**Background**

Table tennis players who train alone need a machine that serves them balls. We want a ball launcher that stands on the table, centred, with its back at the end line, and plays to the far end. We make plastic sports goods and small appliances. We have a toolroom, presses, lathes, machining centres, moulding machines, a paint line and assembly benches. Regional suppliers cover castings, extrusions, rubber, foam, wire, textiles, electronics, motors and packaging.

**Goals**

- Hold at least 100 balls and throw up to 60 a minute.
- Ball speed adjustable from 4 to 25 m/s.
- Topspin, backspin and sidespin to either side.
- Spread balls by itself over at least 1.3 m at the far end line.
- Aim set by hand, from at least 15° down to 25° up.
- Run for an hour without a pause.
- No harm if a player pushes the head round by hand.
- A jammed ball comes out with one screwdriver. The ball container comes off without tools.

**Constraints**

- 20,000 a year, at a factory cost of 40 euros or less without adapter and remote.
- In any setting, within 600 mm long, 320 mm wide and 420 mm high.
- At most 2.6 kg without balls. It must stand unclamped, full or empty.
- Balls of 40.0 to 40.6 mm and 2.7 g. Table 2,740 by 1,525 mm, net 152.5 mm high.
- Supply from our 12 V, 3 A adapter with a 5.5 by 2.1 mm plug. The machine is rated at 24 W.
- Worked by our hand-held radio remote.
- Our optional table bracket is held by one M6 screw from below.
- Dry, dusty indoor halls.

# The design

**Getting the balls up to the head**

The first question is where the balls wait. If they wait above the head, they fall in by themselves. But a muzzle that fires flat over a 152.5 mm net needs its pivot at about 200 mm. The tilted and rolled head reaches some 110 mm above its pivot, and a container for 100 balls adds about 190 mm. That makes 500 mm, and the limit is 420. So the bowl goes low, on the base, and the balls are lifted in a column in front of it.

A chain elevator would lift them one by one, but it needs a second shaft and a long run of moving parts. A ball weighs only 2.7 g, so I let a rotor under the bowl push the whole queue. Five pockets at 14 rpm bring 70 balls a minute. The bowl is 280 mm across and 310 mm above the table at its rim. It holds 106 balls, and nine more wait in the way.

The bowl's neck is 146 mm inside, under four balls across, so balls can arch over it. Two spring-wire fingers on the rotor's shaft reach 80 mm up through the neck and break the arches.

The feed motor is a small 12 V brushed type. Four spur stages of 4 to 1 give 256 to 1, and 3 mN m × 256 × 0.65 = 0.50 N m at the rotor. I estimate a need of 0.44 N m at worst from a full bowl, still to be tested. That is a thin margin, so the current limit of 0.3 A leaves 0.8 N m for a short time, and the board backs the rotor off a jam. At 0.8 N m the last mesh carries 0.8 / 0.0192 = 42 N. On a 4.5 mm face that is 42 / (4.5 × 0.8 × 0.3) = 39 MPa in the pinion's teeth. Acetal yields at about 65 MPa, so it bears that for a short time. At 0.50 N m it is 24 MPa, and the life of these teeth and the nylon wheel's is to be tested.

**Speed and spin from 24 W**

One wheel against a fixed pad is cheapest, but the ball rolls along the pad and leaves at half the rim speed. Two wheels pinching the ball give it the full rim speed, and unequal speeds give topspin or backspin. Three wheels would give sidespin too, without turning the head. At 0.75 A a motor, though, three wheels, feed and swing draw 2.65 A, or 32 W. I keep two wheels and let the player roll the head by hand, 90° each way, with a ball plunger that clicks every 45°.

The wheels are 58 mm across with a 36 mm gap, so a 40 mm ball is squeezed by 4 mm. The tread is 8.5 mm of sponge, which I expect to give 1.7 mm a side at about 30 N. The motors run to 11,400 rpm, and I estimate a loss of 1,500 rpm in a throw. On the squeezed radius of 27.3 mm, 9,900 rpm is 28 m/s. One wheel and a pad would reach 14.

At 25 m/s the ball takes ½ × 0.0027 × 25² = 0.84 J over some 28 mm of contact, so 15 N of grip a wheel. The sponge must therefore grip well, and that needs a test. It is foamed onto its hub, as a loose ring would lift at speed, and the bond must be spun at 11,400 rpm to prove it.

Each wheel sits straight on its motor's shaft. The motor stands in a cup whose floor just enters the wheel's rim, so the wheel's middle is only 6 mm from the motor's front boss. Whether the motor's own bearings stand 30 N at every throw must be settled with its maker. Two vents in the cup and a slot in the cover let air through.

A leaf spring before the barrel holds back the next ball. It must be weak: two right-angle bends at a friction of 0.45 multiply its drag by e^(0.45π), about four, before the rotor feels it. I make it 0.2 mm thick.

**Aiming without sensors**

The 40-euro aim settles the swing. A servo that reverses between set angles needs a position sensor and its wiring. A crank that simply keeps turning needs neither. A throw of 6.5 mm at 22 mm from the swing axis gives asin(6.5/22) = 17.2° each way. The axis stands 331 mm in from the end line, so the balls spread over 2 × 2,409 × tan 17.2° = 1.49 m at the far one.

The balls pass through the middle of the swing bearing, a hollow acetal journal with a 42 mm bore. It is short, and the crank works some 85 mm above it, which would cock it. A steel arm therefore rises from the fixed column, round the back of the ball way, to a second pivot at the crank's height.

The crank pin runs in a slotted lever, which a wave washer clamps to the arm. It slips at about 0.3 N m. With the pin at its nearest, 15.5 mm, that is 19 N, or 0.13 N m on the crank. The gear motor is rated at 0.1 and stands 0.3 for a moment. A player can thus push the head round until it stops at 19°.

Tilt is by hand, from 20° down to 30° up. A brass knob clamps one ear of the column against the barrel's carrier. At 0.15 N m of finger torque an M4 thread pulls about 190 N. Two faces at 12 mm radius with a friction of 0.2 then hold 0.9 N m, against some 0.25 N m from the head's weight.

The head hangs far forward. With my mass estimates the centre of mass lies about 107 mm ahead of the bowl's axis, and the base's front feet are at 100. So the column gets its own feet, at 195 mm.

**Shapes that moulds can make**

At 20,000 a year the shells, bowl and covers are injection moulded in ABS. A curved ball way cannot be cored in one piece, so the column is split along the ball's path and screwed together. The head is split too, so that its halves can close round carrier and wheels. Most outer walls have 1° of draft. The edges of the column's large openings, where the mould halves shut on each other, lean 3.5°.

Journal and crank are acetal. Rotor, shield and tilt carrier are polycarbonate. The three idler gears share one shape, two in acetal and one in nylon, so every mesh runs acetal on nylon. The arm, lever and motor plate are stamped steel. The knob and wheel bushes are turned brass. Motors, bronze bushes, pins, plunger, sockets and switch are bought.

**Leads, assembly and service**

Balls fill the swing axis, so no lead can pass there. One four-core lead runs outside from the base to a small board in the column's cap, and a loose two-core lead goes on to each wheel motor. The loops must be tried at full tilt and roll.

The feed drive is built on its deck and goes into the base shell from below, and the bottom cover follows with the control board. The swing drive is built on its plate and screwed into the right half of the upper column. Journal and head are laid in, and the left half closes over them. The lower halves close round journal and arm. Two thumb screws and an M6 screw join column and base. A longer M6 screw also takes the bracket.

The bowl comes off with a 24° twist. One screw frees the column's front cover, behind which is an opening 41.6 by 41.7 mm.

**Against the brief**

- Balls: 115, met. The tightest way is 42 mm, for balls up to 40.6.
- Rate: 70 pockets a minute. With a tenth of them empty it is 63, so to be tested.
- Speed: 28 m/s worked out, subject to the grip test. For 4 m/s the wheels turn at about 1,400 rpm, and steadiness there is to be tested.
- Spin: all four kinds, met.
- Spread: 1.49 m, met. Tilt: −20° to +30°, met.
- An hour's running: motor heat to be tested.
- Forced head: by calculation the lever slips before the gear motor is harmed. The washer's slip torque and a hard push against the 19° stop are to be tested.
- Jams: met at the column's bend. A ball stuck in the upper elbow or in the base's tunnel must be pushed toward an opening, to be tested.
- Container off without tools: met.
- Size: about 515 by 280 by 365 mm at the worst settings, met.
- Mass: 2.35 kg estimated, to be weighed. Standing unclamped: the centre of mass is at 107 mm empty and 2.35 × 107 / (2.35 + 0.29) = 95 mm with a full bowl, between feet at −58 and 195 mm, met on the same estimate.
- Power: 1.9 A in play, 23 W, but on estimated currents, so to be measured. With everything started at once it would draw 2.2 to 2.3 A, 26 to 28 W, while the wheels run up, and miss the 24 W rating for that moment. Nothing in the model prevents that yet, nor the same surge as the wheels recover from a throw, since their limit is 1.8 A together. It must come down to 1.5 A: 1.5 + 0.3 + 0.1 = 1.9 A, or 23 W. The first ball then comes a little later, and recovery at 60 balls a minute has to be tried.
- Plug: a 5.5 by 2.1 mm socket at the rear, met. Remote: the control board carries a radio, whose range is to be tested. Bracket: one M6 screw from below, met.
- Dust: nothing is sealed, so to be tested.
- Cost: not costed, so the 40 euros stay open until parts and assembly are priced. Two wheels, hand-set tilt and roll, the shared idler shape and a swing without sensors serve it.

The price of having no sensors is that the head stays where it is when the swing motor stops, and the machine cannot report an empty bowl.

design.py (build123d, millimetres) builds the pieces and their assembly, and ends with product, the parts list, where each made piece names the folder of its shop programs. Its other words: bodies: what moves as one, the first standing still; joins: how the copies of a body hold; joints: a tree, each at 0 in the pose drawn; loose: taken away before the rest moves; flexible: thin and springy; stops: copies that meet at the end of a range; loops: pins that close a linkage; couples: gears, screws, belts and cables; followers: pushed along until they touch; cables: drawn only; order: each copy with the way it comes from, and how far; show: about six seconds of the product at work; along: threaded on before the wire is fixed; prop: only held or worked on; yearly: how many are made in a year; spec: the ratings, loads, sizes and flows of such a product; turn: leaves its place by turning; aside: pushed off its place meanwhile; drives: what moves each axis; tools: tool points with their payload. Part 1 of 3:

FILE: design.py
"""Table tennis ball launcher: a rotor pushes balls from the bowl up the column, and two wheels in a swinging head throw them."""

import functools
import math

from build123d import *


# Ball and moulding
BALL_D = 40
CHANNEL = 43  # clear way for a 40+ ball
WAY_HALF = CHANNEL / 2 + 0.2
DRAFT = 1
RIB_DRAFT = 0.5
RIB = 1.5  # at its tip
COVE, TIGHT_COVE = 1.2, 0.9  # inside corners between walls
ROOT, FLANK = 0.6, 20  # radius at the root of a rib's flanks, and the length from which they have it
SHUT_OFF = 3.5  # lean of a window's edges, where the halves of a mould shut on each other
FOOT_D, FOOT_H = 16, 3

# Tapping screws ST2.9 and ST2.2: size, pilot, clearance, boss
BIG, BIG_PILOT, BIG_CLEAR, BIG_BOSS = 2.9, 2.3, 3.2, 6.4
SMALL, SMALL_PILOT, SMALL_CLEAR, SMALL_BOSS = 2.2, 1.7, 2.4, 7
SCREW_WELL = 4.7  # counterbore for the small screws
SCREW_SEAT = 3.5  # from the split of two half shells to the screw's head

# Base
BASE_R, BASE_FRONT, BASE_TOP, BASE_WALL = 100, 118, 74, 3
BASE_TAPER, BASE_CORNER, BASE_EDGE, COLLAR_BLEND = 5, 14, 8, 3
BASE_SEAM, BASE_STEP, NOSE_BLEND, NOSE_EDGE = 63, 0.4, 20, 1
COLLAR_R, COLLAR_TOP_R, COLLAR_TOP = 87, 83, 121
NOSE_TOP, NOSE_HALF, NOSE_ROOT = 112, 32, (64, 48)
ROOF = NOSE_TOP - BASE_WALL
JACK_Z = 18
SWITCH_AT, SOCKET_AT = (54, 26), (58, 54)  # x and z on the front wall
THUMB_X, THUMB_Y = 20.3, 106
BOSS_Z = 59.5  # where the shell's bosses end
DECK_SCREWS = [(x, y) for x in (-63, 63) for y in (-63, 63)]
BOTTOM_SCREWS = [(s * x, y) for s in (-1, 1) for x, y in ((74, 92), (88.5, 0), (34, -82))]
BOTTOM_WALL = 3
FEET = [(s * x, y) for s in (-1, 1) for x, y in ((56, 100), (60, -58))]
TIE_Y, TIE_Z, TIE_TOP, TIE_HALF, TIE_SLEEVE = 100, 12, 25, 9, 8  # an M6 screw ties the column's foot to the base; a longer one takes the table bracket too

# Bowl
BOWL_R, BOWL_TOP, BOWL_WALL = 140, 310, 2.4
BOWL_SIDE = [(75.5, COLLAR_TOP), (83, 178, 10), (127.5, 195, 46), (134, 300, 16), (BOWL_R, BOWL_TOP)]
BALLS, NECK_RING_Z, QUEUED = 106, 132.7, 9
SKIRT_R, SKIRT_BOTTOM = 71.5, 114
LUG_R, LUG_W, LUG_ANGLE, LUG_TWIST = 74.6, 18, 45, 24  # twist lock
LOCK_TOP, LOCK_BUMP, LOCK_BUMP_R = COLLAR_TOP - BASE_WALL - 0.3, 3, SKIRT_R - 0.7  # two bumps click 0.5 into the collar

# Feed well
FLOOR, DECK_WALL, DECK_R, DECK_END, DECK_SKIRT = 66, 2.5, 78, 95.5, 6
DECK_UNDER = FLOOR - DECK_WALL
WELL_R, WELL_TOP = 70, 108.5
TRACK_R, EXIT_R, GUIDE_H = 49.5, 60, 12
EXIT_CENTRE = (EXIT_R, math.sqrt((TRACK_R + EXIT_R) ** 2 - EXIT_R**2))
SHIELD_WALL, SHIELD_ANGLES, SHIELD_SCREW_R, SHIELD_SCREW_ANGLES = 2, (54, 132), 74.6, (48, 124)
WIPER_T, WIPER_W, WIPER_ANGLE = 1.2, 16, 22
POCKETS, POCKET_R, ROTOR_R, ARM_SWEEP = 5, 21, 64, 20
ROTOR_Z, ROTOR_TOP, ROTOR_HUB_Z, ROTOR_HUB_TOP, ROTOR_RIM = 79.5, 95, 94, 111.8, 3.2
STIRRER_WIRE, STIRRER_BEND, STIRRER_LEG, STIRRER_FINGER, STIRRER_TAIL, STIRRER_LEAN = 1.6, 3.2, 5, 80, 4, 5
STIRRER_WASHER, STIRRER_WASHER_T = 9, 0.8

# Feed gearbox, four stages of 4 to 1
MODULE, PINION_TEETH, WHEEL_TEETH, SHIFT, BACKLASH = 0.8, 12, 48, 0.3, 0.14
STAGE = WHEEL_TEETH / PINION_TEETH
CENTRES = MODULE * (PINION_TEETH + WHEEL_TEETH) / 2
TRAIN_ANGLES = (-90, -24, 48, 76)  # from each axis to the next, beginning at the rotor
GEAR_FACE, GEAR_STEP, GEAR_LENGTH, GEAR_Z = 4, 4.7, 9.4, 43.2
GATE_R, GATE_GROOVE = 9, (4, 0.5)  # the output gear's gate, and the width and depth of the deck's groove over it
CASE_Z, CASE_WALL = 40.5, 2.2
CASE_FLOOR = CASE_Z + CASE_WALL
CASE_PLAN = [(-28, 24, 14), (-28, -37, 16), (-8, -57, 16), (41, -57, 16), (62, -36, 16), (62, 24, 14)]
CASE_SCREWS = [(-22, -13), (20, 17), (48, -39)]
PIN_D, PIN_L, PIN_FOOT, GEAR_PLAY, SEAT_FLOOR = 3, 20, 4, 0.4, 1.5  # ISO 2338 pins, shut in between two blind holes
BUSH_PRESS, MOTOR_SEAT = 0.07, 1.8
SHAFT_D, SHAFT_END_D, SHAFT_PLAY, SHAFT_CHAMFER, SHAFT_LEAD = 6, 4, 0.04, 0.3, 0.5
SHAFT_Z, SHAFT_STEP, GEAR_HUB_TOP, SHAFT_TOP = 38, 49, 63.2, 112
CROSS_D, CROSS_L, CROSS_PRESS, CROSS_Z = 2, 16, 0.02, (GEAR_HUB_TOP - 1.5, ROTOR_HUB_Z + 2)  # ISO 2338 pins drive the output gear and the rotor
STIRRER_Z = SHAFT_TOP + STIRRER_WASHER_T + STIRRER_WIRE / 2
SHAFT_THREAD, SHAFT_TAPPED, SHAFT_DRILL, SHAFT_DRILLED = 3, 9.5, 2.5, 12.5  # M3
CLIP_GROOVE_D, CLIP_GROOVE_W, CLIP_GROOVE_TOP = 3.2, 0.7, CASE_Z - 0.3  # DIN 6799, size 3.2
FEED_CAN, FEED_HOLES, FEED_SHAFT = 24.4, 17, 2  # face of the 370 motor: two M3 holes

# Boards
BOARD_T = 1.6
BOARD_AT, BOARD_SIZE, BOARD_Z = (-12, 60), (88, 56), 14
BOARD_HOLES = [(x * (BOARD_SIZE[0] / 2 - 4.5), y * (BOARD_SIZE[1] / 2 - 4.5)) for x in (-1, 1) for y in (-1, 1)]
BOARD_PLUGS = {"supply": (11, 22), "switch": (25, 22), "feed": (29, -22.5), "head": (38, 0)}
LEAD_BOARD_Y, LEAD_BOARD_Z, LEAD_BOARD_H = 10, 298, 22
LEAD_BOARD_PLUGS = {"base": (0, 4.5), "lower wheel": (10, 11), "upper wheel": (-10, 11), "swing": (0, 17)}

# Column: y is counted from the swing axis
COLUMN_Y = 191
COLUMN_HALF, COLUMN_FRONT, COLUMN_REAR, COLUMN_WALL = 27, 31, -42, 2.3
FOOT_CREASE, FOOT_HALF, FOOT_FRONT = 42, 17, 18
COLUMN_FEET = [(s * 8.4, COLUMN_Y + 4) for s in (1, -1)]  # one under each half
SEAM, SEAM_GAP = 164, 1.5
TUNNEL_Z, BEND_R = FLOOR + CHANNEL / 2, 55
TONGUE_HALF, TONGUE_END = 24.1, -95
COVER_HALF, COVER_Z, COVER_TOP, COVER_T, COVER_SCREW_Z, COVER_SLIDE = 22.5, 78, 161, 1.6, 85, 2.6
HATCH_HALF, HATCH_Z, HATCH_TOP, HOOK_Z, FIN_X = 20.8, 102, 143.7, 142.1, 4
JOURNAL_BORE, JOURNAL_D, JOURNAL_RIM, JOURNAL_Z, JOURNAL_TOP, JOURNAL_LIP = 42, 45.8, 48.8, 144, 196, 2
CAP_CREASE, CAP_HALF, CAP_TOP, CAP_TOP_HALF, CAP_FRONT, CAP_REAR = 284, 35, 333, 25, 52, -16
ELBOW_R, THROAT_R, THROAT_HOLE, THROAT_HOLE_Z = 45, 18, 3, 205
RAIL_ANGLE = 38  # the right side rail ends before the ball spring
# y, z, and the way to the wall that a boss leans on
LOWER_SCREWS = [(26.7, 155, 0), (24.5, 98, 0), (16, 24, None), (-60, 24, None), (-46.5, 115, None), (-39.5, 148, 180)]
UPPER_SCREWS = [(26.7, 181, 0), (29.6, 219.5, -30), (45.5, 299, 0), (4, 326, 90), (-37.7, 243, 180)]
WHEEL_LEAD, HEAD_LEAD = 3, 4
GROMMET_HOLE, GROMMET_D, GROMMET_LIP, GROMMET_PLACES = 6, 8.4, 1.3, (7, 16, 25)  # up the back of the cap

# Swing drive
ARM_T, ARM_BEND, ARM_TOP, ARM_SCREWS = 2.5, 2.5, 278, [(-32.2, 155), (-34, 127)]
ARM_REAR, ARM_FRONT, ARM_FOOT, ARM_HEAD = -38.5, -30, (-35.5, -26), (-33, -13)  # its edges at the seam, beside the journal, and at the bend
ARM_EYE, ARM_TAB = 7.5, 15
ARM_BEND_X, ARM_BEND_Z = ARM_T / 2 + ARM_BEND, ARM_TOP - ARM_T - ARM_BEND
SEAT_WEB, SWING_STOP = -27, 19
PIVOT_D, PIVOT_L, PIVOT_THREAD, PIVOT_THREAD_L = 6, 16, 5, 9.5  # ISO 7379 shoulder screw
PIVOT_SLEEVE, PIVOT_SLEEVE_L, PIVOT_BUSH, M6_WASHER = 8, 10, 10, (6.4, 12, 1.6)
CRANK_Y, CRANK_THROW, CRANK_PIN, CRANK_Z, CRANK_HUB = 22, 6.5, 5, 282, 8
LEVER_Z, LEVER_T, LEVER_W = ARM_TOP + M6_WASHER[2], 2, 14
LEVER_SLOT, LEVER_SLOT_ENDS = CRANK_PIN + 0.15, (CRANK_Y - CRANK_THROW - 1, CRANK_Y + CRANK_THROW + 1)
SWING_CAN, SWING_CAN_L, SWING_BOSS, SWING_HOLES, SWING_SHAFT, SWING_FLAT, SWING_TAGS = 16, 33.6, 6, 11, 3, 1, 5  # 16GA gear motor: two M2 holes, D shaft
PLATE_Z, PLATE_T, PLATE_BEND, PLATE_X, PLATE_FOOT = 291, 1.2, 1.2, 23.5, 280
PLATE_LEFT, PLATE_REAR, PLATE_FRONT, PLATE_NOTCH = -11, -18, 43, (12, -9)
PLATE_SCREWS, PLATE_PEG, PLATE_PEG_AT = [(-13, 284.5), (38, 284.5)], 3, (12.5, 284.5)
PLATE_BEND_X, PLATE_BEND_Z = PLATE_X - PLATE_T - PLATE_BEND, PLATE_Z - PLATE_BEND
PLATE_HOLES = [(PIVOT_BUSH, 0, 0), (SWING_BOSS + 0.1, 0, CRANK_Y), (2.2, -SWING_HOLES / 2, CRANK_Y), (2.2, SWING_HOLES / 2, CRANK_Y)]  # size and place
SWEEP = math.degrees(math.asin(CRANK_THROW / CRANK_Y))

# Tilt: y is counted from the pivot
PIVOT_Y, PIVOT_Z = 73, 254
EAR_IN, EAR_OUT, EAR_HALF, EAR_ROOT, EAR_TIP_R = 27.1, 29.7, 28.5, -10, 6.5
TILT_DOWN, TILT_UP, TILT_MARKS = -20, 30, 7
TRUNNION_D, KNOB_Y = 6, -12
FLOOR_END, LIP_END, LIP_ANGLES = -8, -2, (18, 42)  # where the elbow's floor hands the ball to the carrier's two lips
CHEEK_ROOT, CHEEK_TAIL, TILT_STOP = (8.3, 11), (-17, 6), (-14.3, -11)  # the carrier's cheek, and the stretch of it that meets a stop
KNOB_D, KNOB_L, KNOB_NECK = 12, 11, (8, 5)
KNOB_THREAD, KNOB_PITCH, KNOB_STUD, KNOB_RELIEF = 4, 0.7, 7.7, 1.5  # M4
POINTER_T, POINTER_HOLES = 0.8, [(BIG_CLEAR, 0), (KNOB_THREAD + 0.3, KNOB_Y)]  # size and place
POINTER_CORNERS = [(4, -3.6, 3.2), (4, 3.6, 3.2), (KNOB_Y - 1.5, 6.6, 5), (KNOB_Y - 6.8, 0, 1), (KNOB_Y - 1.5, -6.6, 5)]
LEAF_Y, LEAF_Z, LEAF_X, LEAF_W, LEAF_T = 21, 252, 23.5, 7, 0.2  # ball spring
LEAF_RUN, LEAF_ANGLES, LEAF_BEND = (14, 22, 4), (18.5, 45), 1.5
LEAF_PEG, LEAF_PEG_X, LEAF_SCREW_X = 2, 3, 7.5

# Head: y is counted from the pivot
SPIGOT_R, SPIGOT_START, SPIGOT_END, ROLL_PLAY = 23, 3, 35.5, 0.2
HEAD_WALL, SLEEVE_Y, SLEEVE_R, BARREL_Y, BARREL_R, HEAD_FRONT = 2.2, 9, 25.5, 24, 27.5, 96
WHEEL_Y, WHEEL_D, WHEEL_GAP, WHEEL_W, TREAD = 60, 58, 36, 14, 8.5
WHEEL_BUSH_D, WHEEL_BUSH_Z, WHEEL_BUSH_L, WHEEL_PRESS, WHEEL_LEAD_IN = 6, -6.5, 12, 0.05, 0.3
WHEEL_Z = (WHEEL_D + WHEEL_GAP) / 2
HOUSING_R, HOUSING_HALF, HOUSING_EDGE = 33, 16.5, 4
LUG_HALF, LUG_REAR, LUG_TOP = 7.5, 12, 47
HEAD_SCREWS = [(92, 27.5), (24.5, 38.5)]  # and their mirror images below the barrel
MUZZLE_R, MUZZLE_L, MUZZLE_BORE = 28.5, 4.4, 23
TAB_R, TAB_HOOK_R, TAB_HALF, TAB_NECK, TAB_L = 23.8, 25.1, 11, 2.5, 4.2
CAN_D, CAN_L, CAN_SHAFT, CAN_HOLES = 27.7, 37.8, 2.3, 16  # face of the 385 motor: two M2.5 holes
CAN_VENTS, CAN_X = 19, 8.5  # its face lies in a cup, close to the middle of the wheel
HOOD_D, HOOD_L, HOOD_WALL, HOOD_SCREW, HOOD_LUG = 33, 46, 1.8, 20.5, 34
HOOD_STEP, HOOD_STEP_Z, HOOD_LEAD_Z, HOOD_RIB_L = 0.5, 30, 33, 37
GRIP_L, GRIP_LUG = 58, 10
DETENT_Y, DETENT_BALL, DETENT_DEPTH, DETENT_STEP = 16.4, 4, 0.4, 45
DETENT_Z = SPIGOT_R - DETENT_DEPTH + DETENT_BALL / 2
PLUNGER_Z, PLUNGER_D, PLUNGER_L, PLUNGER_COLLAR = SPIGOT_R + 0.3, 5, 6, (5.6, 1)  # GN 614 ball plunger

SWING, TILT = -15, 5


def polar(r, angle, centre=(0, 0)):
    return (centre[0] + r * math.cos(math.radians(angle)), centre[1] + r * math.sin(math.radians(angle)))


def slope(angle):
    return math.tan(math.radians(angle))


def gear_axes():
    """The rotor's axis, the three idlers' and the motor's."""
    axes = [(0, 0)]
    for angle in TRAIN_ANGLES:
        axes.append(polar(CENTRES, angle, axes[-1]))
    return axes


def gear_level(axis):
    """Underside of the wheel on that axis."""
    return GEAR_Z + (3 - axis) * GEAR_STEP


def turns(points, closed):
    """Each corner with its radius, and the directions in and out of it."""
    spots = [Vector(*p[:2]) for p in points]
    for k, p in enumerate(points):
        into, out = (spots[k] - spots[k - 1]).normalized(), (spots[(k + 1) % len(spots)] - spots[k]).normalized()
        if not closed:
            into, out = (out if k == 0 else into), (into if k == len(spots) - 1 else out)
        yield spots[k], p[2] if len(p) > 2 else 0, into, out


def shifted(points, by, closed=True):
    """The same corners with every side moved to its left: inward, for an outline that runs anticlockwise."""
    moved = []
    for spot, radius, into, out in turns(points, closed):
        spot += Vector(0, 0, 1).cross(into + out) * (by / (1 + into.dot(out)))
        radius = radius and radius - by * math.copysign(1, into.cross(out).Z)
        moved.append((spot.X, spot.Y, radius if radius > 0.95 else 0))
    return moved


def outline(points):
    """A sketch through corners (x, y) or (x, y, radius)."""
    arcs = []
    for spot, radius, into, out in turns(points, True):
        reach = radius * slope(abs(into.get_angle(out)) / 2)
        arcs.append((spot - into * reach, spot + out * reach, into))
    with BuildSketch() as sketch:
        with BuildLine():
            for k, (start, end, into) in enumerate(arcs):
                if (start - arcs[k - 1][1]).length > 1e-5:
                    Line(arcs[k - 1][1], start)
                if (end - start).length > 1e-5:
                    TangentArc(start, end, tangent=into)
        make_face()
    return sketch.sketch


def block(x0, y0, x1, y1, radius=0):
    return outline([(x0, y0, radius), (x1, y0, radius), (x1, y1, radius), (x0, y1, radius)])


def strip(path, right, left):
    """A band that follows a path, between two distances to its left."""
    return outline(shifted(path, right, False) + shifted(path, left, False)[::-1])


def discs(d, *centres):
    with BuildSketch() as sketch:
        with Locations(*(centres or [(0, 0)])):
            Circle(d / 2)
    return sketch.sketch


def slot(d, start, end):
    with BuildSketch() as sketch:
        SlotCenterPoint(((start[0] + end[0]) / 2, (start[1] + end[1]) / 2), end, d)
    return sketch.sketch


def sector(inner, outer, start, end, centre=(0, 0)):
    with BuildSketch() as sketch:
        with BuildLine():
            for r in (inner, outer):
                CenterArc(centre, r, start, end - start)
            for angle in (start, end):
                Line(polar(inner, angle, centre), polar(outer, angle, centre))
        make_face()
    return sketch.sketch


def flatted(d, flat):
    """A round section with one flat, toward +x."""
    return discs(d) - block(flat, -d, d, d)


def level(z):
    return Plane.XY.offset(z)


def across(x):
    """Sketches on it are drawn in y and z."""
    return Plane.YZ.offset(x)


def facing(y):
    """Sketches on it are drawn in x and z; a positive amount goes toward -y."""
    return Plane.XZ.offset(-y)


def drawn(plane, sketch, amount, angle=0):
    """The sketch extruded from the plane with draft: it narrows on its way, or widens if the angle is negative."""
    way, solids = plane.z_dir * math.copysign(1, amount), []
    for face in (plane * sketch).faces():
        solid = Solid.extrude(face, way * abs(amount))
        if angle:
            sides = [f for f in solid.faces() if abs(f.normal_at().dot(way)) < 0.5]
            solid = solid.draft(sides, Plane(plane.origin, z_dir=way), angle)
        solids.append(solid)
    return Part(solids)


def pad(plane, sketch, amount, angle=0, within=None):
    """Adds a drafted extrusion to the part, trimmed to the body that it stands in."""
    feature = drawn(plane, sketch, amount, angle)
    add(feature if within is None else (feature & within))


def pocket(plane, sketch, amount, angle=0):
    add(drawn(plane, sketch, amount, angle), mode=Mode.SUBTRACT)


def corners(body, inside):
    """The edges at which the body's faces meet in a sharp inside corner, or in an outside one."""
    sides = {}
    for face in body.faces():
        for edge in face.edges():
            sides.setdefault(edge, []).append((face.normal_at(edge @ 0.5), edge % 0.5))
    return ShapeList(edge for edge, ((a, along), *others) in sides.items() for b, _ in others if a.get_angle(b) > 25 and (a.cross(b).dot(along) < 0) == inside)


def rib(plane, sketch, amount, angle=0, within=None, root=ROOT):
    """A pad whose long flanks are rounded where they meet the part."""
    pad(plane, sketch, amount, angle, within)
    new = set(edges(Select.LAST))
    fillet([edge for edge in corners(solid(), inside=True) if edge in new and edge.length > FLANK], root)


def recess(plane, sketch, amount, angle=0, cove=COVE):
    """The room of a pocket that is rounded at its floor."""
    room = drawn(plane, sketch, amount, angle).solid()
    return room.fillet(cove, room.edges().group_by(Axis(plane.origin, plane.z_dir * amount))[-1])


def turned(points, axis=Axis.Z):
    """A body of revolution from corners (radius, place along the axis), about Z or Y."""
    with BuildPart() as part:
        revolve((Plane.XZ if axis == Axis.Z else Plane.XY) * outline(points), axis)
    return part.part


def bore(plane, centres, d, depth, lead=0.3):
    """Holes with a lead-in chamfer; a positive depth goes along the plane's normal."""
    way = math.copysign(1, depth)
    hole = turned([(0, 0), (d / 2 + lead, 0), (d / 2, way * lead), (d / 2, depth), (0, depth)])
    add([plane * Pos(*centre) * hole for centre in centres], mode=Mode.SUBTRACT)


# The base

FRONT_WALL = Plane((0, BASE_FRONT, FOOT_H), x_dir=(-1, 0, 0), z_dir=(0, 1, slope(DRAFT)))
REAR_WALL = Plane((0, 0.3 - BASE_R, FOOT_H), x_dir=(1, 0, 0), z_dir=(0, -1, slope(DRAFT)))
JACK_PLANE = REAR_WALL.shift_origin(REAR_WALL.from_local_coords((0, JACK_Z - FOOT_H)))


def on_front(x, z):
    return FRONT_WALL.shift_origin(FRONT_WALL.from_local_coords((-x, z - FOOT_H)))


def base_plan(inset):
    half = lambda y: BASE_R / math.cos(math.radians(BASE_TAPER)) - y * slope(BASE_TAPER)
    right = [(half(-BASE_R), -BASE_R, BASE_R), (half(BASE_FRONT), BASE_FRONT, BASE_CORNER)]
    return outline(shifted(right + [(-x, y, r) for x, y, r in right[::-1]], inset))


def nose_plan(inset):
    return outline(shifted([NOSE_ROOT, (NOSE_HALF, BASE_FRONT, 3), (-NOSE_HALF, BASE_FRONT, 3), (-NOSE_ROOT[0], NOSE_ROOT[1])], inset))


def tower(inset):
    """The collar, blended into the nose that covers the tunnel."""
    collar = [(0, BOSS_Z), (COLLAR_R + (COLLAR_R - COLLAR_TOP_R) * (BASE_TOP - BOSS_Z) / (COLLAR_TOP - BASE_TOP), BOSS_Z), (COLLAR_TOP_R, COLLAR_TOP, 4.5), (0, COLLAR_TOP)]
    with BuildPart() as body:
        pad(level(FOOT_H), nose_plan(inset), NOSE_TOP - FOOT_H - (inset or NOSE_EDGE), DRAFT)
        add(turned([(r if r > 2 * inset else 0, z, k) for r, z, k in shifted(collar, inset)]))
        if not inset:
            fillet(body.edges().filter_by(GeomType.HYPERBOLA), NOSE_BLEND)
            with BuildPart():
                pad(level(FOOT_H), nose_plan(0), NOSE_TOP - FOOT_H, DRAFT)
                fillet(edges().group_by(Axis.Z)[-1].sort_by(Axis.Y)[1:], NOSE_EDGE)
    return body.part


def foot_blend():
    """The fillet round collar and nose, as far as the top of the base is flat."""
    with BuildPart() as blend:
        add(tower(0))
        pad(level(BASE_TOP), discs(3 * BASE_R), -10)
        shoulder = blend.faces().filter_by_position(Axis.Z, BASE_TOP - 0.01, BASE_TOP + 0.01).filter_by(Plane.XY)[0]
        fillet(shoulder.inner_wires()[0].edges(), COLLAR_BLEND)
    return blend.part & drawn(level(BASE_TOP - 1), base_plan(BASE_EDGE + BASE_STEP + 1.3), COLLAR_BLEND + 2, 2)


@functools.cache
def base_body(inset):
    """The base's outer form, with a seam below its rounded edge, or the room inside it."""
    with BuildPart() as body:
        pad(level(FOOT_H), base_plan(inset or BASE_STEP), BASE_TOP - FOOT_H - inset, DRAFT)
        fillet(body.edges().group_by(Axis.Z)[-1], BASE_EDGE - inset)
        add(tower(inset))
        if not inset:
            pad(level(FOOT_H), base_plan(0), BASE_SEAM - FOOT_H, DRAFT)
            add(foot_blend())
    return body.part


def front_openings():
    """Windows for the column, switch and lead socket, through the front wall."""
    window = block(-TONGUE_HALF - 0.2, FLOOR - 3.2, TONGUE_HALF + 0.2, ROOF) + block(-TIE_HALF - 0.2, TIE_Z - 0.2, TIE_HALF + 0.2, TIE_TOP + 0.2)
    return drawn(facing(BASE_FRONT - 6), window + Pos(*SWITCH_AT) * block(-9.6, -6.45, 9.6, 6.45) + discs(12.3, SOCKET_AT), -50)


def make_base_shell():
    bosses = DECK_SCREWS + BOTTOM_SCREWS
    with BuildPart() as shell:
        add(base_body(0))
        add(base_body(BASE_WALL) - drawn(REAR_WALL.offset(-BASE_WALL - 0.2), block(-20, -5, 20, 90), 10), mode=Mode.SUBTRACT)
        # Twist lock for the bowl: four notches, a groove for a bump at each lug, and a stop behind it
        notches = [Rot(Z=LUG_ANGLE - LUG_TWIST + 90 * k) * block(60, -LUG_W / 2 - 0.5, LUG_R + 0.4, LUG_W / 2 + 0.5) for k in range(4)]
        grooves = discs(LOCK_BUMP + 0.3, *(polar(LOCK_BUMP_R, LUG_ANGLE + 90 * k) for k in range(4)))
        pocket(level(COLLAR_TOP), discs(2 * SKIRT_R + 0.6) + grooves + [n & discs(2 * LUG_R + 0.8) for n in notches], -BASE_WALL - 0.2)
        for k in range(4):
            pad(level(COLLAR_TOP - BASE_WALL), Rot(Z=LUG_ANGLE + 90 * k) * block(SKIRT_R + 0.3, LUG_W / 2, COLLAR_TOP_R - 2, LUG_W / 2 + 2), -3)
        # Bosses for deck and bottom cover
        pad(level(BOSS_Z), discs(BIG_BOSS, *bosses), BASE_TOP - BOSS_Z - 2, -RIB_DRAFT)
        bore(level(BOSS_Z), bosses, BIG_PILOT, BASE_TOP - BOSS_Z - 3.5)
        # Bezel and hole for the 5.5 x 2.1 supply socket
        pad(JACK_PLANE.offset(-1), discs(14), 2.8, 8)
        pocket(JACK_PLANE, discs(10.4), 3)
        pocket(JACK_PLANE, discs(8.1), -5)
        add(front_openings(), mode=Mode.SUBTRACT)
        pocket(level(NOSE_TOP), discs(3.4, (-THUMB_X, THUMB_Y), (THUMB_X, THUMB_Y)), -BASE_WALL)
    return shell.part


def pillar_wells():
    """The hollow of each pillar, down which the driver goes, and the tie screw's counterbore."""
    return drawn(level(FOOT_H), discs(8, *BOTTOM_SCREWS), BOSS_Z - FOOT_H - DECK_WALL, DRAFT) + drawn(level(FOOT_H), discs(14, (0, TIE_Y)), TIE_Z - FOOT_H - BOTTOM_WALL, DRAFT)


def make_bottom_cover():
    top = FOOT_H + BOTTOM_WALL
    posts = [(BOARD_AT[0] + x, BOARD_AT[1] + y) for x, y in BOARD_HOLES]
    with BuildPart() as cover:
        pad(level(FOOT_H), base_plan(BASE_WALL + 0.3) - block(-20, -BASE_R, 20, BASE_WALL + 0.8 - BASE_R), 7, DRAFT)
        pocket(level(top), base_plan(BASE_WALL + 3), 6, -DRAFT)
        pad(level(FOOT_H), discs(12, *BOTTOM_SCREWS), BOSS_Z - FOOT_H, DRAFT)
        pad(level(FOOT_H), discs(19, (0, TIE_Y)), TIE_Z - FOOT_H, DRAFT)
        # Stiffeners
        ribs = [block(-100, y - 1, 100, y + 1) for y in (-68, -36, 24, 60)] + [block(x - 1, -100, x + 1, BASE_FRONT) for x in (-64, -16, 16)]
        pad(level(top), (ribs[0] + ribs[1:]) & base_plan(BASE_WALL + 1.5), 3.5, DRAFT)
        add(pillar_wells(), mode=Mode.SUBTRACT)
        pocket(level(BOSS_Z), discs(BIG_CLEAR, *BOTTOM_SCREWS), -DECK_WALL)
        pocket(level(TIE_Z), discs(TIE_SLEEVE + 0.2, (0, TIE_Y)), -BOTTOM_WALL)
        pad(level(BOARD_Z), discs(BIG_BOSS, *posts), top - BOARD_Z, -RIB_DRAFT)
        bore(level(BOARD_Z), posts, BIG_PILOT, top - BOARD_Z - 0.5)
        with BuildSketch(level(FOOT_H)):  # air for the feed motor
            with Locations((44, -6)), GridLocations(7, 0, 6, 1):
                SlotOverall(36, 2.5, rotation=90)
        extrude(amount=BOTTOM_WALL, mode=Mode.SUBTRACT)
    return cover.part


def make_bowl():
    inner = shifted(BOWL_SIDE, BOWL_WALL, False)
    lip = [(inner[-1][0] - 0.3, BOWL_TOP - 0.2, 0.8)]
    skirt = [(inner[0][0] + 0.4, COLLAR_TOP + 3.4, 2), (SKIRT_R - BOWL_WALL, COLLAR_TOP + 1.2, 1), (SKIRT_R - BOWL_WALL - 0.15, SKIRT_BOTTOM), (SKIRT_R - 0.15, SKIRT_BOTTOM), (SKIRT_R, COLLAR_TOP)]
    with BuildPart() as bowl:
        add(turned(BOWL_SIDE[:-1] + [(BOWL_R, BOWL_TOP - 1.2), (BOWL_R - 0.7, BOWL_TOP, 0.8)] + lip + inner[-2:0:-1] + skirt))
        with BuildSketch(level(SKIRT_BOTTOM)):
            with PolarLocations(SKIRT_R, 4):
                Rectangle(10, LUG_W)
            Circle(LUG_R, mode=Mode.INTERSECT)
            Circle(SKIRT_R - 1, mode=Mode.SUBTRACT)
        extrude(amount=LOCK_TOP - SKIRT_BOTTOM)
        lead_in = drawn(across(SKIRT_R - 1), outline([(LUG_W / 2 - 3, LOCK_TOP), (LUG_W / 2, LOCK_TOP - 0.8), (LUG_W / 2, LOCK_TOP)]), 5) - drawn(level(SKIRT_BOTTOM), discs(2 * SKIRT_R + 0.2), 5)
        add([Rot(Z=90 * k) * lead_in for k in range(4)], mode=Mode.SUBTRACT)
        pad(level(LOCK_TOP), discs(LOCK_BUMP, (-LOCK_BUMP_R, 0), (LOCK_BUMP_R, 0)), COLLAR_TOP - LOCK_TOP)
    return bowl.part


# The feed


def guide():
    """The curved fence that strips each ball from its pocket; it meets the ball 8 mm off its middle."""
    r = EXIT_R + 18.8
    return sector(r, r + 2, 180, 180 + math.degrees(math.atan2(EXIT_CENTRE[1], EXIT_R)) - 2, EXIT_CENTRE)


def shield_screws():
    return [polar(SHIELD_SCREW_R, angle) for angle in SHIELD_SCREW_ANGLES]


def deck_hollows():
    """The shield's posts are cored from below."""
    return drawn(level(DECK_UNDER - COVE), discs(3.6, *shield_screws()), WELL_TOP - DECK_UNDER + COVE - 9, RIB_DRAFT)


def pin_top(axis):
    return gear_level(axis) - PIN_FOOT + PIN_L


def post_hollows():
    """The long posts under the deck are cored from above."""
    return drawn(level(FLOOR), discs(3.4, *CASE_SCREWS), CASE_FLOOR + 8.5 - FLOOR, RIB_DRAFT) + drawn(level(FLOOR), discs(3.4, gear_axes()[3]), pin_top(3) + SEAT_FLOOR - FLOOR, RIB_DRAFT)


def well_plan(grown):
    """The well, and the tunnel that curves out of it; beyond the well its outer wall takes over from the guide."""
    half, end = CHANNEL / 2 + grown, DECK_END if grown else BASE_FRONT
    with BuildSketch() as plan:
        add(block(-half, 0, half, end))
        add(block(-half, 0, 0, end) - discs(2 * (EXIT_R + grown) + BALL_D + 0.6, EXIT_CENTRE), mode=Mode.SUBTRACT)
        Circle(WELL_R + grown)
        fillet([v for v in plan.vertices() if v.X > 0 and 60 < v.Y < DECK_R], EXIT_R - half)
    return plan.sketch


def make_feed_deck():
    axes = gear_axes()
    posts = [slot(6.4, polar(WELL_R, a), polar(SHIELD_SCREW_R, a)) for a in SHIELD_SCREW_ANGLES]
    walls = well_plan(2.8) + posts - well_plan(0)
    ears = [slot(12, (0, 0), centre) for centre in DECK_SCREWS]
    with BuildPart() as deck:
        pad(level(FLOOR), discs(2 * DECK_R + 1) + well_plan(4) + ears, -DECK_WALL)
        pad(level(DECK_UNDER), discs(2 * DECK_R + 1), -DECK_SKIRT, DRAFT)
        add(recess(level(DECK_UNDER - DECK_SKIRT), discs(2 * DECK_R - 2.8), DECK_SKIRT, DRAFT), mode=Mode.SUBTRACT)
        rib(level(FLOOR), walls, WELL_TOP - FLOOR, 0.7, root=COVE)
        with BuildPart():  # the guide, whose rounded root runs out into the wall's cove
            pad(level(FLOOR), discs(2 * DECK_R), -1)
            rib(level(FLOOR), guide() & discs(2 * WELL_R + 2), GUIDE_H, DRAFT)
        add(deck_hollows(), mode=Mode.SUBTRACT)
        bore(level(WELL_TOP), shield_screws(), SMALL_PILOT, -10)
        # Cups that locate on the shell's bosses
        pad(level(DECK_UNDER), discs(12, *DECK_SCREWS), BOSS_Z - DECK_WALL - DECK_UNDER, 2)
        pocket(level(BOSS_Z), discs(BIG_BOSS + 0.4, *DECK_SCREWS), FLOOR - BOSS_Z, -4)
        pocket(level(BOSS_Z), discs(BIG_CLEAR, *DECK_SCREWS), -DECK_WALL)
        # Seat of the upper bush, 6 x 10 x 8
        pad(level(FLOOR), discs(15), 7.5, DRAFT)
        bore(level(DECK_UNDER), [(0, 0)], 10 - BUSH_PRESS, 8, 0.5)
        pocket(level(FLOOR), discs(SHAFT_D + 0.8), 8)
        # A groove in which the vestige of the output gear's gate runs free
        pocket(level(DECK_UNDER), discs(2 * GATE_R + GATE_GROOVE[0]) - discs(2 * GATE_R - GATE_GROOVE[0]), GATE_GROOVE[1], 30)
        # Posts for the gear pins and the gear case
        for k in (1, 2, 3):
            end = gear_level(k) + GEAR_LENGTH + GEAR_PLAY
            pad(level(end), discs(6.6, axes[k]), DECK_UNDER - end, -RIB_DRAFT)
            if pin_top(k) > FLOOR:
                pad(level(FLOOR), discs(6.6, axes[k]), pin_top(k) + SEAT_FLOOR - FLOOR, DRAFT)
            bore(level(end), [axes[k]], PIN_D - 0.04, pin_top(k) - end)
        pad(level(CASE_FLOOR), discs(BIG_BOSS, *CASE_SCREWS), DECK_UNDER - CASE_FLOOR, -RIB_DRAFT)
        bore(level(CASE_FLOOR), CASE_SCREWS, BIG_PILOT, DECK_UNDER - CASE_FLOOR)
        add(post_hollows(), mode=Mode.SUBTRACT)
    return deck.part


def make_shield():
    """Its tongue is a wiper of 0.4 N a millimetre: it presses a half-dropped ball into its pocket, or rolls it back over the arm."""
    start, end = SHIELD_ANGLES
    with BuildSketch() as plan:
        add(sector(27.5, DECK_R + 1, start, end) + sector(WELL_R, DECK_R + 1, SHIELD_SCREW_ANGLES[0] - 5, start))
        fillet(plan.vertices(), 3)
    with BuildPart() as shield:
        pad(level(WELL_TOP), plan.sketch, SHIELD_WALL)
        pad(level(WELL_TOP), slot(WIPER_W, polar(TRACK_R, start), polar(TRACK_R, WIPER_ANGLE)), WIPER_T)
        rib(level(WELL_TOP), guide() & discs(2 * WELL_R - 2), -GUIDE_H, DRAFT)
        pocket(level(WELL_TOP), discs(SMALL_CLEAR, *shield_screws()), SHIELD_WALL)
    return shield.part


def star():
    """Five pockets. The flank behind each stands at 70 degrees or more to the wall and the guide, so that it cannot wedge its ball."""
    flank, land = 90 - ARM_SWEEP, -42
    reach = TRACK_R * math.cos(math.radians(flank)) - POCKET_R

    def meet(a, p, b, q):
        """Where two lines cross, each given by its normal's angle and its distance from the axis."""
        (ax, ay), (bx, by) = polar(1, a), polar(1, b)
        return (p * by - q * ay) / (ax * by - ay * bx), (q * ax - p * bx) / (ax * by - ay * bx)

    corners = []
    for k in range(POCKETS):
        turn = 360 / POCKETS * k
        corners += [(*meet(turn + land, ROTOR_R, turn + flank, reach), 13), (*meet(turn + flank, reach, turn + 90, POCKET_R), POCKET_R), (*meet(turn + 90, POCKET_R, turn + 360 / POCKETS + land, ROTOR_R), 3.4)]
    return corners


def rotor_cone(inset):
    return turned([(0, ROTOR_Z), (24 - inset, ROTOR_Z), (23.5 - inset, ROTOR_TOP - inset), (7 - inset / 2, ROTOR_HUB_TOP - inset * 1.2), (0, ROTOR_HUB_TOP - inset * 1.2)])


def cross_slot(grown=0):
    """Room for a cross pin; its closed ends keep the pin in."""
    return block(-CROSS_D / 2 - 0.03 - grown, -CROSS_L / 2 - 0.2 - grown, CROSS_D / 2 + 0.03 + grown, CROSS_L / 2 + 0.2 + grown, grown)


def make_rotor():
    wall, bore_d, grip, legs = 2.2, SHAFT_D + 0.06, 8, STIRRER_BEND + STIRRER_WIRE / 2 + 0.1
    with BuildPart() as rotor:
        pad(level(ROTOR_Z), outline(star()), ROTOR_TOP - ROTOR_Z, DRAFT)
        fillet(rotor.edges().group_by(Axis.Z)[-1], 1.5)
        add(rotor_cone(0))
        add(recess(level(ROTOR_Z), outline(shifted(star(), wall)), ROTOR_TOP - ROTOR_Z - wall, DRAFT, TIGHT_COVE), mode=Mode.SUBTRACT)
        add(rotor_cone(wall), mode=Mode.SUBTRACT)
        # The hub, and a fork on each side that stands over the cross pin
        pad(level(ROTOR_HUB_Z), cross_slot(1.5) - cross_slot(), ROTOR_HUB_TOP - ROTOR_HUB_Z, -RIB_DRAFT, rotor_cone(wall / 2))
        pad(level(ROTOR_HUB_Z), discs(10.4), ROTOR_HUB_TOP - ROTOR_HUB_Z - 1, -RIB_DRAFT)
        pocket(level(ROTOR_HUB_Z), cross_slot(), CROSS_Z[1] + CROSS_D / 2 - ROTOR_HUB_Z, RIB_DRAFT)
        pocket(level(ROTOR_HUB_TOP), discs(bore_d), -grip)
        pocket(level(ROTOR_HUB_TOP - grip), discs(bore_d), ROTOR_HUB_Z - ROTOR_HUB_TOP + grip, -RIB_DRAFT)
        bore(level(ROTOR_HUB_Z), [(0, 0)], bore_d + 0.1, 1, 0.6)
        # A rim that keys the stirrer's loop
        pad(level(ROTOR_HUB_TOP), discs(13.6) - discs(STIRRER_WASHER + 0.3) - block(-legs, -10, legs, 0), ROTOR_RIM, DRAFT)
    return rotor.part


def finger(side):
    """Root and tip of the straight part of a stirrer's finger, and its direction."""
    up = Vector(side * slope(STIRRER_LEAN), 0, 1).normalized()
    root = Vector(side * STIRRER_BEND, -STIRRER_LEG - STIRRER_BEND, 0) + up * STIRRER_BEND
    return root, root + up * STIRRER_FINGER, up


def make_stirrer():
    """Two fingers of spring wire reach up through the neck and break its bridges; they stand almost upright, so that no ball is pinched under them. Their loop is clamped on the shaft's end."""
    with BuildPart() as stirrer:
        with BuildLine() as path:
            CenterArc((0, 0), STIRRER_BEND, 0, 180)
            for side in (-1, 1):
                root, tip, up = finger(side)
                leg = Line((side * STIRRER_BEND, 0), (side * STIRRER_BEND, -STIRRER_LEG))
                TangentArc(leg @ 1, root, tangent=leg % 1)
                Line(root, tip)
                curl = TangentArc(tip, tip + up.cross(Vector(0, side, 0)) * 2 * STIRRER_BEND, tangent=up)
                Line(curl @ 1, curl @ 1 - up * STIRRER_TAIL)
        with BuildSketch(Plane(path.wire() @ 0, z_dir=path.wire() % 0)):
            Circle(STIRRER_WIRE / 2)
        sweep(path=path.wire())
    return stirrer.part


def teeth(count, shift):
    """Involute teeth of 20 degrees; the first points along +x."""
    pitch, pressure = MODULE * count / 2, math.radians(20)
    base, tip, root = pitch * math.cos(pressure), pitch + MODULE * (1 + shift), pitch - MODULE * (1.25 - shift)
    involute = lambda a: math.tan(a) - a
    at_base = (MODULE * (math.pi / 2 + 2 * shift * math.tan(pressure)) - BACKLASH / 2) / (2 * pitch) + involute(pressure)
    half = lambda r: math.degrees(at_base - involute(math.acos(min(base / r, 1))))
    low = max(base, root + 0.15)
    with BuildSketch() as sketch:
        with BuildLine():
            for k in range(count):
                mid = 360 / count * k
                for s in (-1, 1):
                    ThreePointArc(*(polar(r, mid + s * half(r)) for r in (low, (low + tip) / 2, tip)))
                    Line(polar(root, mid + s * half(root)), polar(low, mid + s * half(low)))
                Line(polar(tip, mid - half(tip)), polar(tip, mid + half(tip)))
                Line(polar(root, mid + half(root)), polar(root, mid + 360 / count - half(root)))
        make_face()
    return sketch.sketch


def make_motor_pinion():
    with BuildPart() as pinion:
        extrude(teeth(PINION_TEETH, SHIFT), GEAR_LENGTH - GEAR_FACE)
        bore(level(0), [(0, 0)], FEED_SHAFT - 0.04, GEAR_LENGTH)
    return pinion.part


def make_idler_gear():
    with BuildPart() as gear:
        extrude(teeth(WHEEL_TEETH, -SHIFT), GEAR_FACE)
        extrude(level(GEAR_FACE) * teeth(PINION_TEETH, SHIFT), GEAR_LENGTH - GEAR_FACE)
        pocket(level(0), discs(32) - discs(7.6), 2, 3)
        bore(level(0), [(0, 0)], PIN_D + 0.2, GEAR_LENGTH)
    return gear.part


def make_output_gear():
    length = GEAR_HUB_TOP - gear_level(0)
    with BuildPart() as gear:
        extrude(teeth(WHEEL_TEETH, -SHIFT), GEAR_FACE + 0.5)
        pocket(level(GEAR_FACE + 0.5), discs(32), -2.3, 3)
        pad(level(length), discs(11), -length, -2)
        pad(level(length), cross_slot(1.6), 1 - length, -DRAFT)
        pocket(level(length), cross_slot(), CROSS_Z[0] - CROSS_D / 2 - 0.1 - GEAR_HUB_TOP)
        pocket(level(0), discs(SHAFT_D - SHAFT_PLAY - 0.06), length)
        # A foot that ends just above the lower bush, so that the gear cannot slip out of mesh
        foot = SHAFT_STEP + 0.3 - gear_level(0)
        pad(level(0), discs(7.8) - discs(SHAFT_D + 0.05), foot, RIB_DRAFT)
    return gear.part


def motor_screws(spacing, angle):
    return [polar(spacing / 2, angle + a) for a in (90, 270)]


def pin_reliefs():
    """The long posts are cored from below, up to the floor of the pin's hole."""
    return [drawn(level(CASE_Z), discs(PIN_D + 0.7, gear_axes()[k]), gear_level(k) - PIN_FOOT - GEAR_PLAY - SEAT_FLOOR - CASE_Z, RIB_DRAFT) for k in (1, 2)]


def make_gear_case():
    axes = gear_axes()
    with BuildPart() as case:
        pad(level(DECK_UNDER), outline(shifted(CASE_PLAN, -CASE_WALL)), CASE_Z - DECK_UNDER, DRAFT)
        fillet(case.edges().group_by(Axis.Z)[0], 2.5)
        add(recess(level(DECK_UNDER), outline(CASE_PLAN), CASE_FLOOR - DECK_UNDER, DRAFT), mode=Mode.SUBTRACT)
        pad(level(CASE_Z), discs(6.6, axes[3]), gear_level(3) - PIN_FOOT - GEAR_PLAY - SEAT_FLOOR - CASE_Z, DRAFT)
        for k in (1, 2, 3):
            pad(level(gear_level(k)), discs(6.6, axes[k]), CASE_FLOOR - gear_level(k), -RIB_DRAFT)
            bore(level(gear_level(k)), [axes[k]], PIN_D + 0.1, -PIN_FOOT - GEAR_PLAY)
        add(pin_reliefs(), mode=Mode.SUBTRACT)
        # Seat of the lower bush, 4 x 8 x 6
        pad(level(SHAFT_STEP - 0.5), discs(12.4), CASE_FLOOR - SHAFT_STEP + 0.5, -DRAFT)
        bore(level(SHAFT_STEP - 0.5), [(0, 0)], 8 - BUSH_PRESS, -5.5, 0.4)
        pocket(level(CASE_Z), discs(SHAFT_END_D + 0.6), 4)
        # Sockets for the deck's posts
        pad(level(CASE_FLOOR), discs(9.8, *CASE_SCREWS) - discs(BIG_BOSS + 0.2, *CASE_SCREWS) - discs(41, axes[3]), 1.6, 2)
        pocket(level(CASE_Z), discs(BIG_CLEAR, *CASE_SCREWS) + discs(6.5, axes[4]) + Pos(*axes[4]) * discs(3.2, *motor_screws(FEED_HOLES, TRAIN_ANGLES[3])), CASE_WALL)
        pocket(level(CASE_Z + MOTOR_SEAT), Pos(*axes[4]) * discs(6.2, *motor_screws(FEED_HOLES, TRAIN_ANGLES[3])), CASE_WALL - MOTOR_SEAT)
    return case.part


def make_rotor_shaft():
    r, end, c = (SHAFT_D - SHAFT_PLAY) / 2, (SHAFT_END_D - SHAFT_PLAY) / 2, SHAFT_CHAMFER
    with BuildPart() as shaft:
        add(turned([(0, SHAFT_Z), (end - c, SHAFT_Z), (end, SHAFT_Z + c), (end, SHAFT_STEP), (r - SHAFT_LEAD, SHAFT_STEP), (r, SHAFT_STEP + SHAFT_LEAD), (r, SHAFT_TOP - c), (r - c, SHAFT_TOP), (0, SHAFT_TOP)]))
        pocket(level(CLIP_GROOVE_TOP), discs(SHAFT_D) - discs(CLIP_GROOVE_D), -CLIP_GROOVE_W)
        pocket(facing(SHAFT_D), discs(CROSS_D - CROSS_PRESS, *((0, z) for z in CROSS_Z)), 2 * SHAFT_D)
        pocket(level(SHAFT_TOP), discs(SHAFT_THREAD), -SHAFT_TAPPED)
        pocket(level(SHAFT_TOP), discs(SHAFT_DRILL), -SHAFT_DRILLED)
    return shaft.part


def make_control_board():
    with BuildPart() as board:
        with BuildSketch():
            RectangleRounded(*BOARD_SIZE, 2)
            with Locations(*BOARD_HOLES):
                Circle(BIG_CLEAR / 2, mode=Mode.SUBTRACT)
        extrude(amount=BOARD_T)
    return board.part


# The column. Each half is drawn on the +x side of its split; a left half is mirrored last.


def screw_wells(screws, heads, depth=40):
    """The counterbores of a half shell: for the screws' heads, or behind their pilot holes."""
    start, d = (SCREW_SEAT, SCREW_WELL) if heads else (8, SCREW_WELL - 0.5)
    return drawn(across(start), discs(d, *(s[:2] for s in screws)), depth, -RIB_DRAFT)


def screw_bosses(screws, heads, within, feature=pad):
    """Bosses from the side wall to the split. Those with pilot holes have spigots that locate the other half."""
    centres = [s[:2] for s in screws]
    for y, z, way in screws:
        feature(across(0), discs(SMALL_BOSS, (y, z)) if way is None else slot(SMALL_BOSS, (y, z), polar(5, way, (y, z))), 38, -RIB_DRAFT, within)
    add(screw_wells(screws, heads), mode=Mode.SUBTRACT)
    if heads:
        pocket(across(0), discs(4.2, *centres), 1.2, 10)
        pocket(across(0), discs(SMALL_CLEAR, *centres), SCREW_SEAT)
    else:
        pad(across(0), discs(4.1, *centres), -1, 10)
        pocket(across(-1), discs(SMALL_PILOT + 0.05, *centres), 10, RIB_DRAFT)


def half_body(profile, side, inset):
    """A drafted side view, trimmed to a front view."""
    front = shifted([(-10, side[0][1] - 10), (side[0][0], side[0][1] - 10), *side, (side[-1][0], side[-1][1] + 10), (-10, side[-1][1] + 10)], inset)
    return drawn(across(0), outline(shifted(profile, inset)), 38, DRAFT) & drawn(facing(150), outline(front), 300)


def coved(room, where=lambda middle: True):
    """The room in a half shell, with a cove where two walls meet."""
    room = room.solid()
    return room.fillet(COVE, [edge for edge in corners(room, inside=False) if edge.center().X > COVE and where(edge.center())])


def window(y0, z0, y1, z1, half):
    """An opening across the split, between these corners. Its edges lean."""
    return drawn(across(0), block(y0, z0, y1, z1), half, SHUT_OFF)


def base_face(z):
    """Where the base's front wall stands at that height."""
    return BASE_FRONT - COLUMN_Y - (z - FOOT_H) * slope(DRAFT)


@functools.cache
def lower_body(inset):
    ear = [(COLUMN_REAR, 158, 3), (COLUMN_REAR - 3, 153, 8), (COLUMN_REAR - 3, 143, 8), (COLUMN_REAR, 138, 3)]
    profile = [(base_face(FOOT_H), FOOT_H), (FOOT_FRONT, FOOT_H, 3), (COLUMN_FRONT, FOOT_CREASE, 3), (COLUMN_FRONT, SEAM, 1), (COLUMN_REAR, SEAM, 1), *ear, (COLUMN_REAR, NOSE_TOP, 22), (base_face(NOSE_TOP), NOSE_TOP)]
    return half_body(profile, [(FOOT_HALF - 1, FOOT_H - 4), (COLUMN_HALF, FOOT_CREASE), (COLUMN_HALF, SEAM + 4)], inset)

def tongue():
    """What enters the base's windows: the end of the ball way, and the lug for the tie screw."""
    lug = drawn(across(0), block(TIE_Y - COLUMN_Y - 7.4, TIE_Z, base_face(TIE_Z) + 1, TIE_TOP, 1), TIE_HALF, RIB_DRAFT)
    way_end = drawn(across(0), block(TONGUE_END - 1, FLOOR - 3, base_face(FLOOR) + 1, ROOF), TONGUE_HALF, RIB_DRAFT)
    return (way_end & window(TONGUE_END, TIE_TOP, 0, SEAM, COLUMN_HALF)) + lug


def tongue_mouth():
    """The open top of the tongue, and the edge of the rear wall over it."""
    return window(TONGUE_END, TUNNEL_Z, base_face(FLOOR) + 5, ROOF + WAY_HALF * slope(SHUT_OFF), WAY_HALF)


def hatch():
    return window(0, HATCH_Z, COLUMN_FRONT + HATCH_HALF * slope(SHUT_OFF), HATCH_TOP, HATCH_HALF)


def seat_rib(z, within):
    """A shelf from wall to wall, in which the journal's seat is cut."""
    rib(across(0), block(COLUMN_REAR - 4, z - 1, COLUMN_FRONT, z + 1), 38, -RIB_DRAFT, within)


def lower_column(left):
    inside, half, thumb_y = lower_body(COLUMN_WALL / 2), WAY_HALF, THUMB_Y - COLUMN_Y
    way = [(base_face(FLOOR) + 1.5, TUNNEL_Z), (0, TUNNEL_Z, BEND_R), (0, JOURNAL_Z - 0.5)]
    nut_y = COLUMN_FRONT - COLUMN_WALL - 0.2
    with BuildPart() as shell:
        add(lower_body(0))
        add(tongue())
        add(coved(lower_body(COLUMN_WALL)), mode=Mode.SUBTRACT)
        # The ball way: floor and outer bend, inner bend, side rail
        pocket(across(0), block(TONGUE_END - 1, FLOOR - 0.2, base_face(FLOOR) + 5, ROOF), half, RIB_DRAFT)
        add(tongue_mouth(), mode=Mode.SUBTRACT)
        rib(across(0), strip(way, -half - RIB, -half), 38, -RIB_DRAFT, inside)
        rib(across(0), sector(BEND_R - half - RIB, BEND_R - half, -62, 1.5, (-BEND_R, TUNNEL_Z + BEND_R)), 38, -RIB_DRAFT, inside)
        rib(across(half), strip(way, -1, 1), 6, -DRAFT, inside)
        # Seats of the journal, and slots for its key and the swing arm
        seat_rib(JOURNAL_Z + JOURNAL_LIP + 1.3, inside)
        pocket(level(JOURNAL_Z), discs(JOURNAL_D + 0.1) + block(-3, ARM_FOOT[1] - 1, 2.05, 0), 6)
        pocket(level(JOURNAL_Z + 6), discs(JOURNAL_D + 0.1), SEAM - JOURNAL_Z)
        pocket(across(0), block(ARM_FOOT[0] - 0.15, JOURNAL_Z, ARM_FOOT[1], JOURNAL_Z + 6) + block(ARM_REAR - 0.1, SEAM - 3, ARM_FOOT[1] - 0.5, SEAM + 1), ARM_T / 2 + 0.05)
        if not left:
            # Bosses that the swing arm is screwed to, tied to the top wall, the rear wall and the inner bend
            (top_y, top_z), (_, foot_z) = ARM_SCREWS
            ties = slot(RIB, (top_y, top_z), (top_y, SEAM)) + block(COLUMN_REAR, foot_z - RIB / 2, ARM_FOOT[1] - 0.3, foot_z + RIB / 2)
            pad(across(ARM_T / 2), ties + discs(BIG_BOSS, *ARM_SCREWS), 30, -RIB_DRAFT, inside)
            pocket(across(ARM_T / 2), discs(BIG_PILOT, *ARM_SCREWS), 22, RIB_DRAFT)
            bore(across(ARM_T / 2), ARM_SCREWS, BIG_PILOT, 1)
        # The hatch opens the ball way below the journal, so that a ball comes out; nut trap for its cover
        add(hatch(), mode=Mode.SUBTRACT)
        pocket(across(0), block(0, HATCH_Z + 2, nut_y - 2, JOURNAL_Z + 1), HATCH_HALF, RIB_DRAFT)
        rib(across(0), block(nut_y - 4.1, COVER_SCREW_Z - 4.3, COLUMN_FRONT, COVER_SCREW_Z + 4.3), 38, -RIB_DRAFT, inside)
        pocket(across(0), block(nut_y - 2.6, COVER_SCREW_Z - 2.8, nut_y, COVER_SCREW_Z + 2.8), 3.3)
        pocket(across(0), block(nut_y - 2.6, COVER_SCREW_Z - 1.8, nut_y, COVER_SCREW_Z + 1.8), COLUMN_HALF - COLUMN_WALL, RIB_DRAFT)
        pocket(facing(COLUMN_FRONT + 1), discs(3.3, (0, COVER_SCREW_Z)), 9)
        # Trap for the tie screw's M6 nut
        tie_y, low, high = TIE_Y - COLUMN_Y, TIE_Z + BOTTOM_WALL - 0.05, TIE_TOP - COLUMN_WALL
        trap = outline([(tie_y - 5.1, low), (tie_y + 5.1, low), (tie_y + 5.1, high, COVE), (tie_y - 5.1, high, COVE)])
        for room in (trap, block(tie_y + 7.4, low, base_face(TIE_Z) + 5, high, COVE)):
            add(recess(across(0), room, TIE_HALF - COLUMN_WALL, RIB_DRAFT, TIGHT_COVE), mode=Mode.SUBTRACT)
        pocket(level(TIE_Z - 1), discs(TIE_SLEEVE + 0.1, (0, tie_y)), 5)
        # Boss with an insert for the thumb screw
        pad(level(ROOF), outline([(THUMB_X - 3.8, thumb_y - 3.8, 3), (TONGUE_HALF - 1, thumb_y - 4.2), (TONGUE_HALF - 1, thumb_y + 4.2), (THUMB_X - 3.8, thumb_y + 3.8, 3)]), -7)
        pocket(across(0), outline([(thumb_y - 6, ROOF - 8), (thumb_y + 6, ROOF - 8), (thumb_y + 6, ROOF - 6.8), (thumb_y - 6, ROOF - 6.8)]), half, RIB_DRAFT)
        pocket(level(ROOF), discs(4, (THUMB_X, thumb_y)), -6)
        screw_bosses(LOWER_SCREWS, left, inside, rib)
        if left:
            mirror(about=Plane.YZ, mode=Mode.REPLACE)
    return shell.part


def make_lower_column_right():
    return lower_column(False)


def make_lower_column_left():
    return lower_column(True)


def make_front_cover():
    """x and z as on the column, y from its back."""
    top, behind, bend = HOOK_Z, -COLUMN_WALL - 0.45, (-BEND_R - COLUMN_FRONT, TUNNEL_Z + BEND_R)
    with BuildPart() as cover:
        pad(facing(0), block(-COVER_HALF, COVER_Z, COVER_HALF, COVER_TOP, 2), -COVER_T)
        chamfer(cover.edges().group_by(Axis.Y)[-1], 0.5)
        # Two fins carry the outer bend of the ball way across the hatch
        for s in (-1, 1):
            rib(facing(0), block(s * FIN_X, HATCH_Z + COVER_SLIDE + 0.7, s * (FIN_X + RIB), top - 0.4), 22, RIB_DRAFT)
        pocket(across(-10), discs(2 * BEND_R + CHANNEL - 0.4, bend), 20)
        # A tab that hooks behind the top of the hatch
        hook = [(0, top - 1.7), (0, top), (behind, top), (behind, top + COVER_SLIDE - 0.8), (behind - 0.55, top + COVER_SLIDE - 0.1), (behind - 1.45, top + COVER_SLIDE - 0.1), (behind - 1.45, top - 1.6)]
        pad(across(0.4 - HATCH_HALF), outline(hook), 2 * HATCH_HALF - 0.8)
        pocket(facing(0), slot(3.3, (0, COVER_SCREW_Z), (0, COVER_SCREW_Z + COVER_SLIDE)), -COVER_T)
    return cover.part


def make_journal():
    # A sleeve that the balls pass through
    r, rim, low, high = JOURNAL_D / 2, JOURNAL_RIM / 2, JOURNAL_Z + JOURNAL_LIP, JOURNAL_TOP - JOURNAL_LIP
    mouth = JOURNAL_BORE / 2 + 0.25
    with BuildPart() as journal:
        add(turned([(mouth + 1, JOURNAL_Z), (rim, JOURNAL_Z), (rim, low), (r, low), (r, SEAM), (rim, SEAM), (rim, SEAM + SEAM_GAP), (r, SEAM + SEAM_GAP), (r, high), (rim, high), (rim, JOURNAL_TOP),
                    (mouth + 0.5, JOURNAL_TOP), (mouth, JOURNAL_TOP - 1), (JOURNAL_BORE / 2, (JOURNAL_Z + JOURNAL_TOP) / 2), (mouth, JOURNAL_Z + 2)]))
        pad(level(JOURNAL_Z), block(-2, -25, 2, -r + 0.6), 5)  # key against turning
    return journal.part


def cap_half(z):
    """Half the cap's inner width at that height."""
    lean = (CAP_HALF - CAP_TOP_HALF) / (CAP_TOP - CAP_CREASE)
    return CAP_HALF - (z - CAP_CREASE) * lean - COLUMN_WALL * math.hypot(1, lean)


def cap_back(hole):
    """A lead's place on the back of the cap; z points out of it."""
    up = Vector(0, CAP_REAR - COLUMN_REAR, CAP_TOP - CAP_CREASE).normalized()
    return Plane(Vector(0, COLUMN_REAR, CAP_CREASE) + up * GROMMET_PLACES[hole], x_dir=(1, 0, 0), z_dir=(0, -up.Z, up.Y))


@functools.cache
def upper_body(inset):
    low, high, root = PIVOT_Z - EAR_HALF, PIVOT_Z + EAR_HALF, PIVOT_Y + EAR_ROOT
    ears = [(root + 30, low), (root + 30, high)] if inset else [(root, low), (PIVOT_Y + 7.6, PIVOT_Z, EAR_TIP_R), (root, high)]
    profile = [(COLUMN_REAR, SEAM + SEAM_GAP, 1), (COLUMN_FRONT, SEAM + SEAM_GAP, 1), (COLUMN_FRONT, low, THROAT_R), *ears, (CAP_FRONT, high), (CAP_FRONT, CAP_TOP, 2), (CAP_REAR, CAP_TOP, 2), (COLUMN_REAR, CAP_CREASE, 8 if inset else 4)]
    top = (CAP_TOP_HALF - (CAP_HALF - CAP_TOP_HALF) / 7, CAP_TOP + (CAP_TOP - CAP_CREASE) / 7)
    body = half_body(profile, [(COLUMN_HALF, SEAM), (CAP_HALF, CAP_CREASE, 8 if inset else 0), top], inset)
    ear_face = EAR_OUT - inset / COLUMN_WALL * (EAR_OUT - EAR_IN)
    return body - drawn(across(ear_face), block(CAP_FRONT - inset - ear_face * slope(DRAFT), low - 5, root + 40, high + 1), 6, -DRAFT)
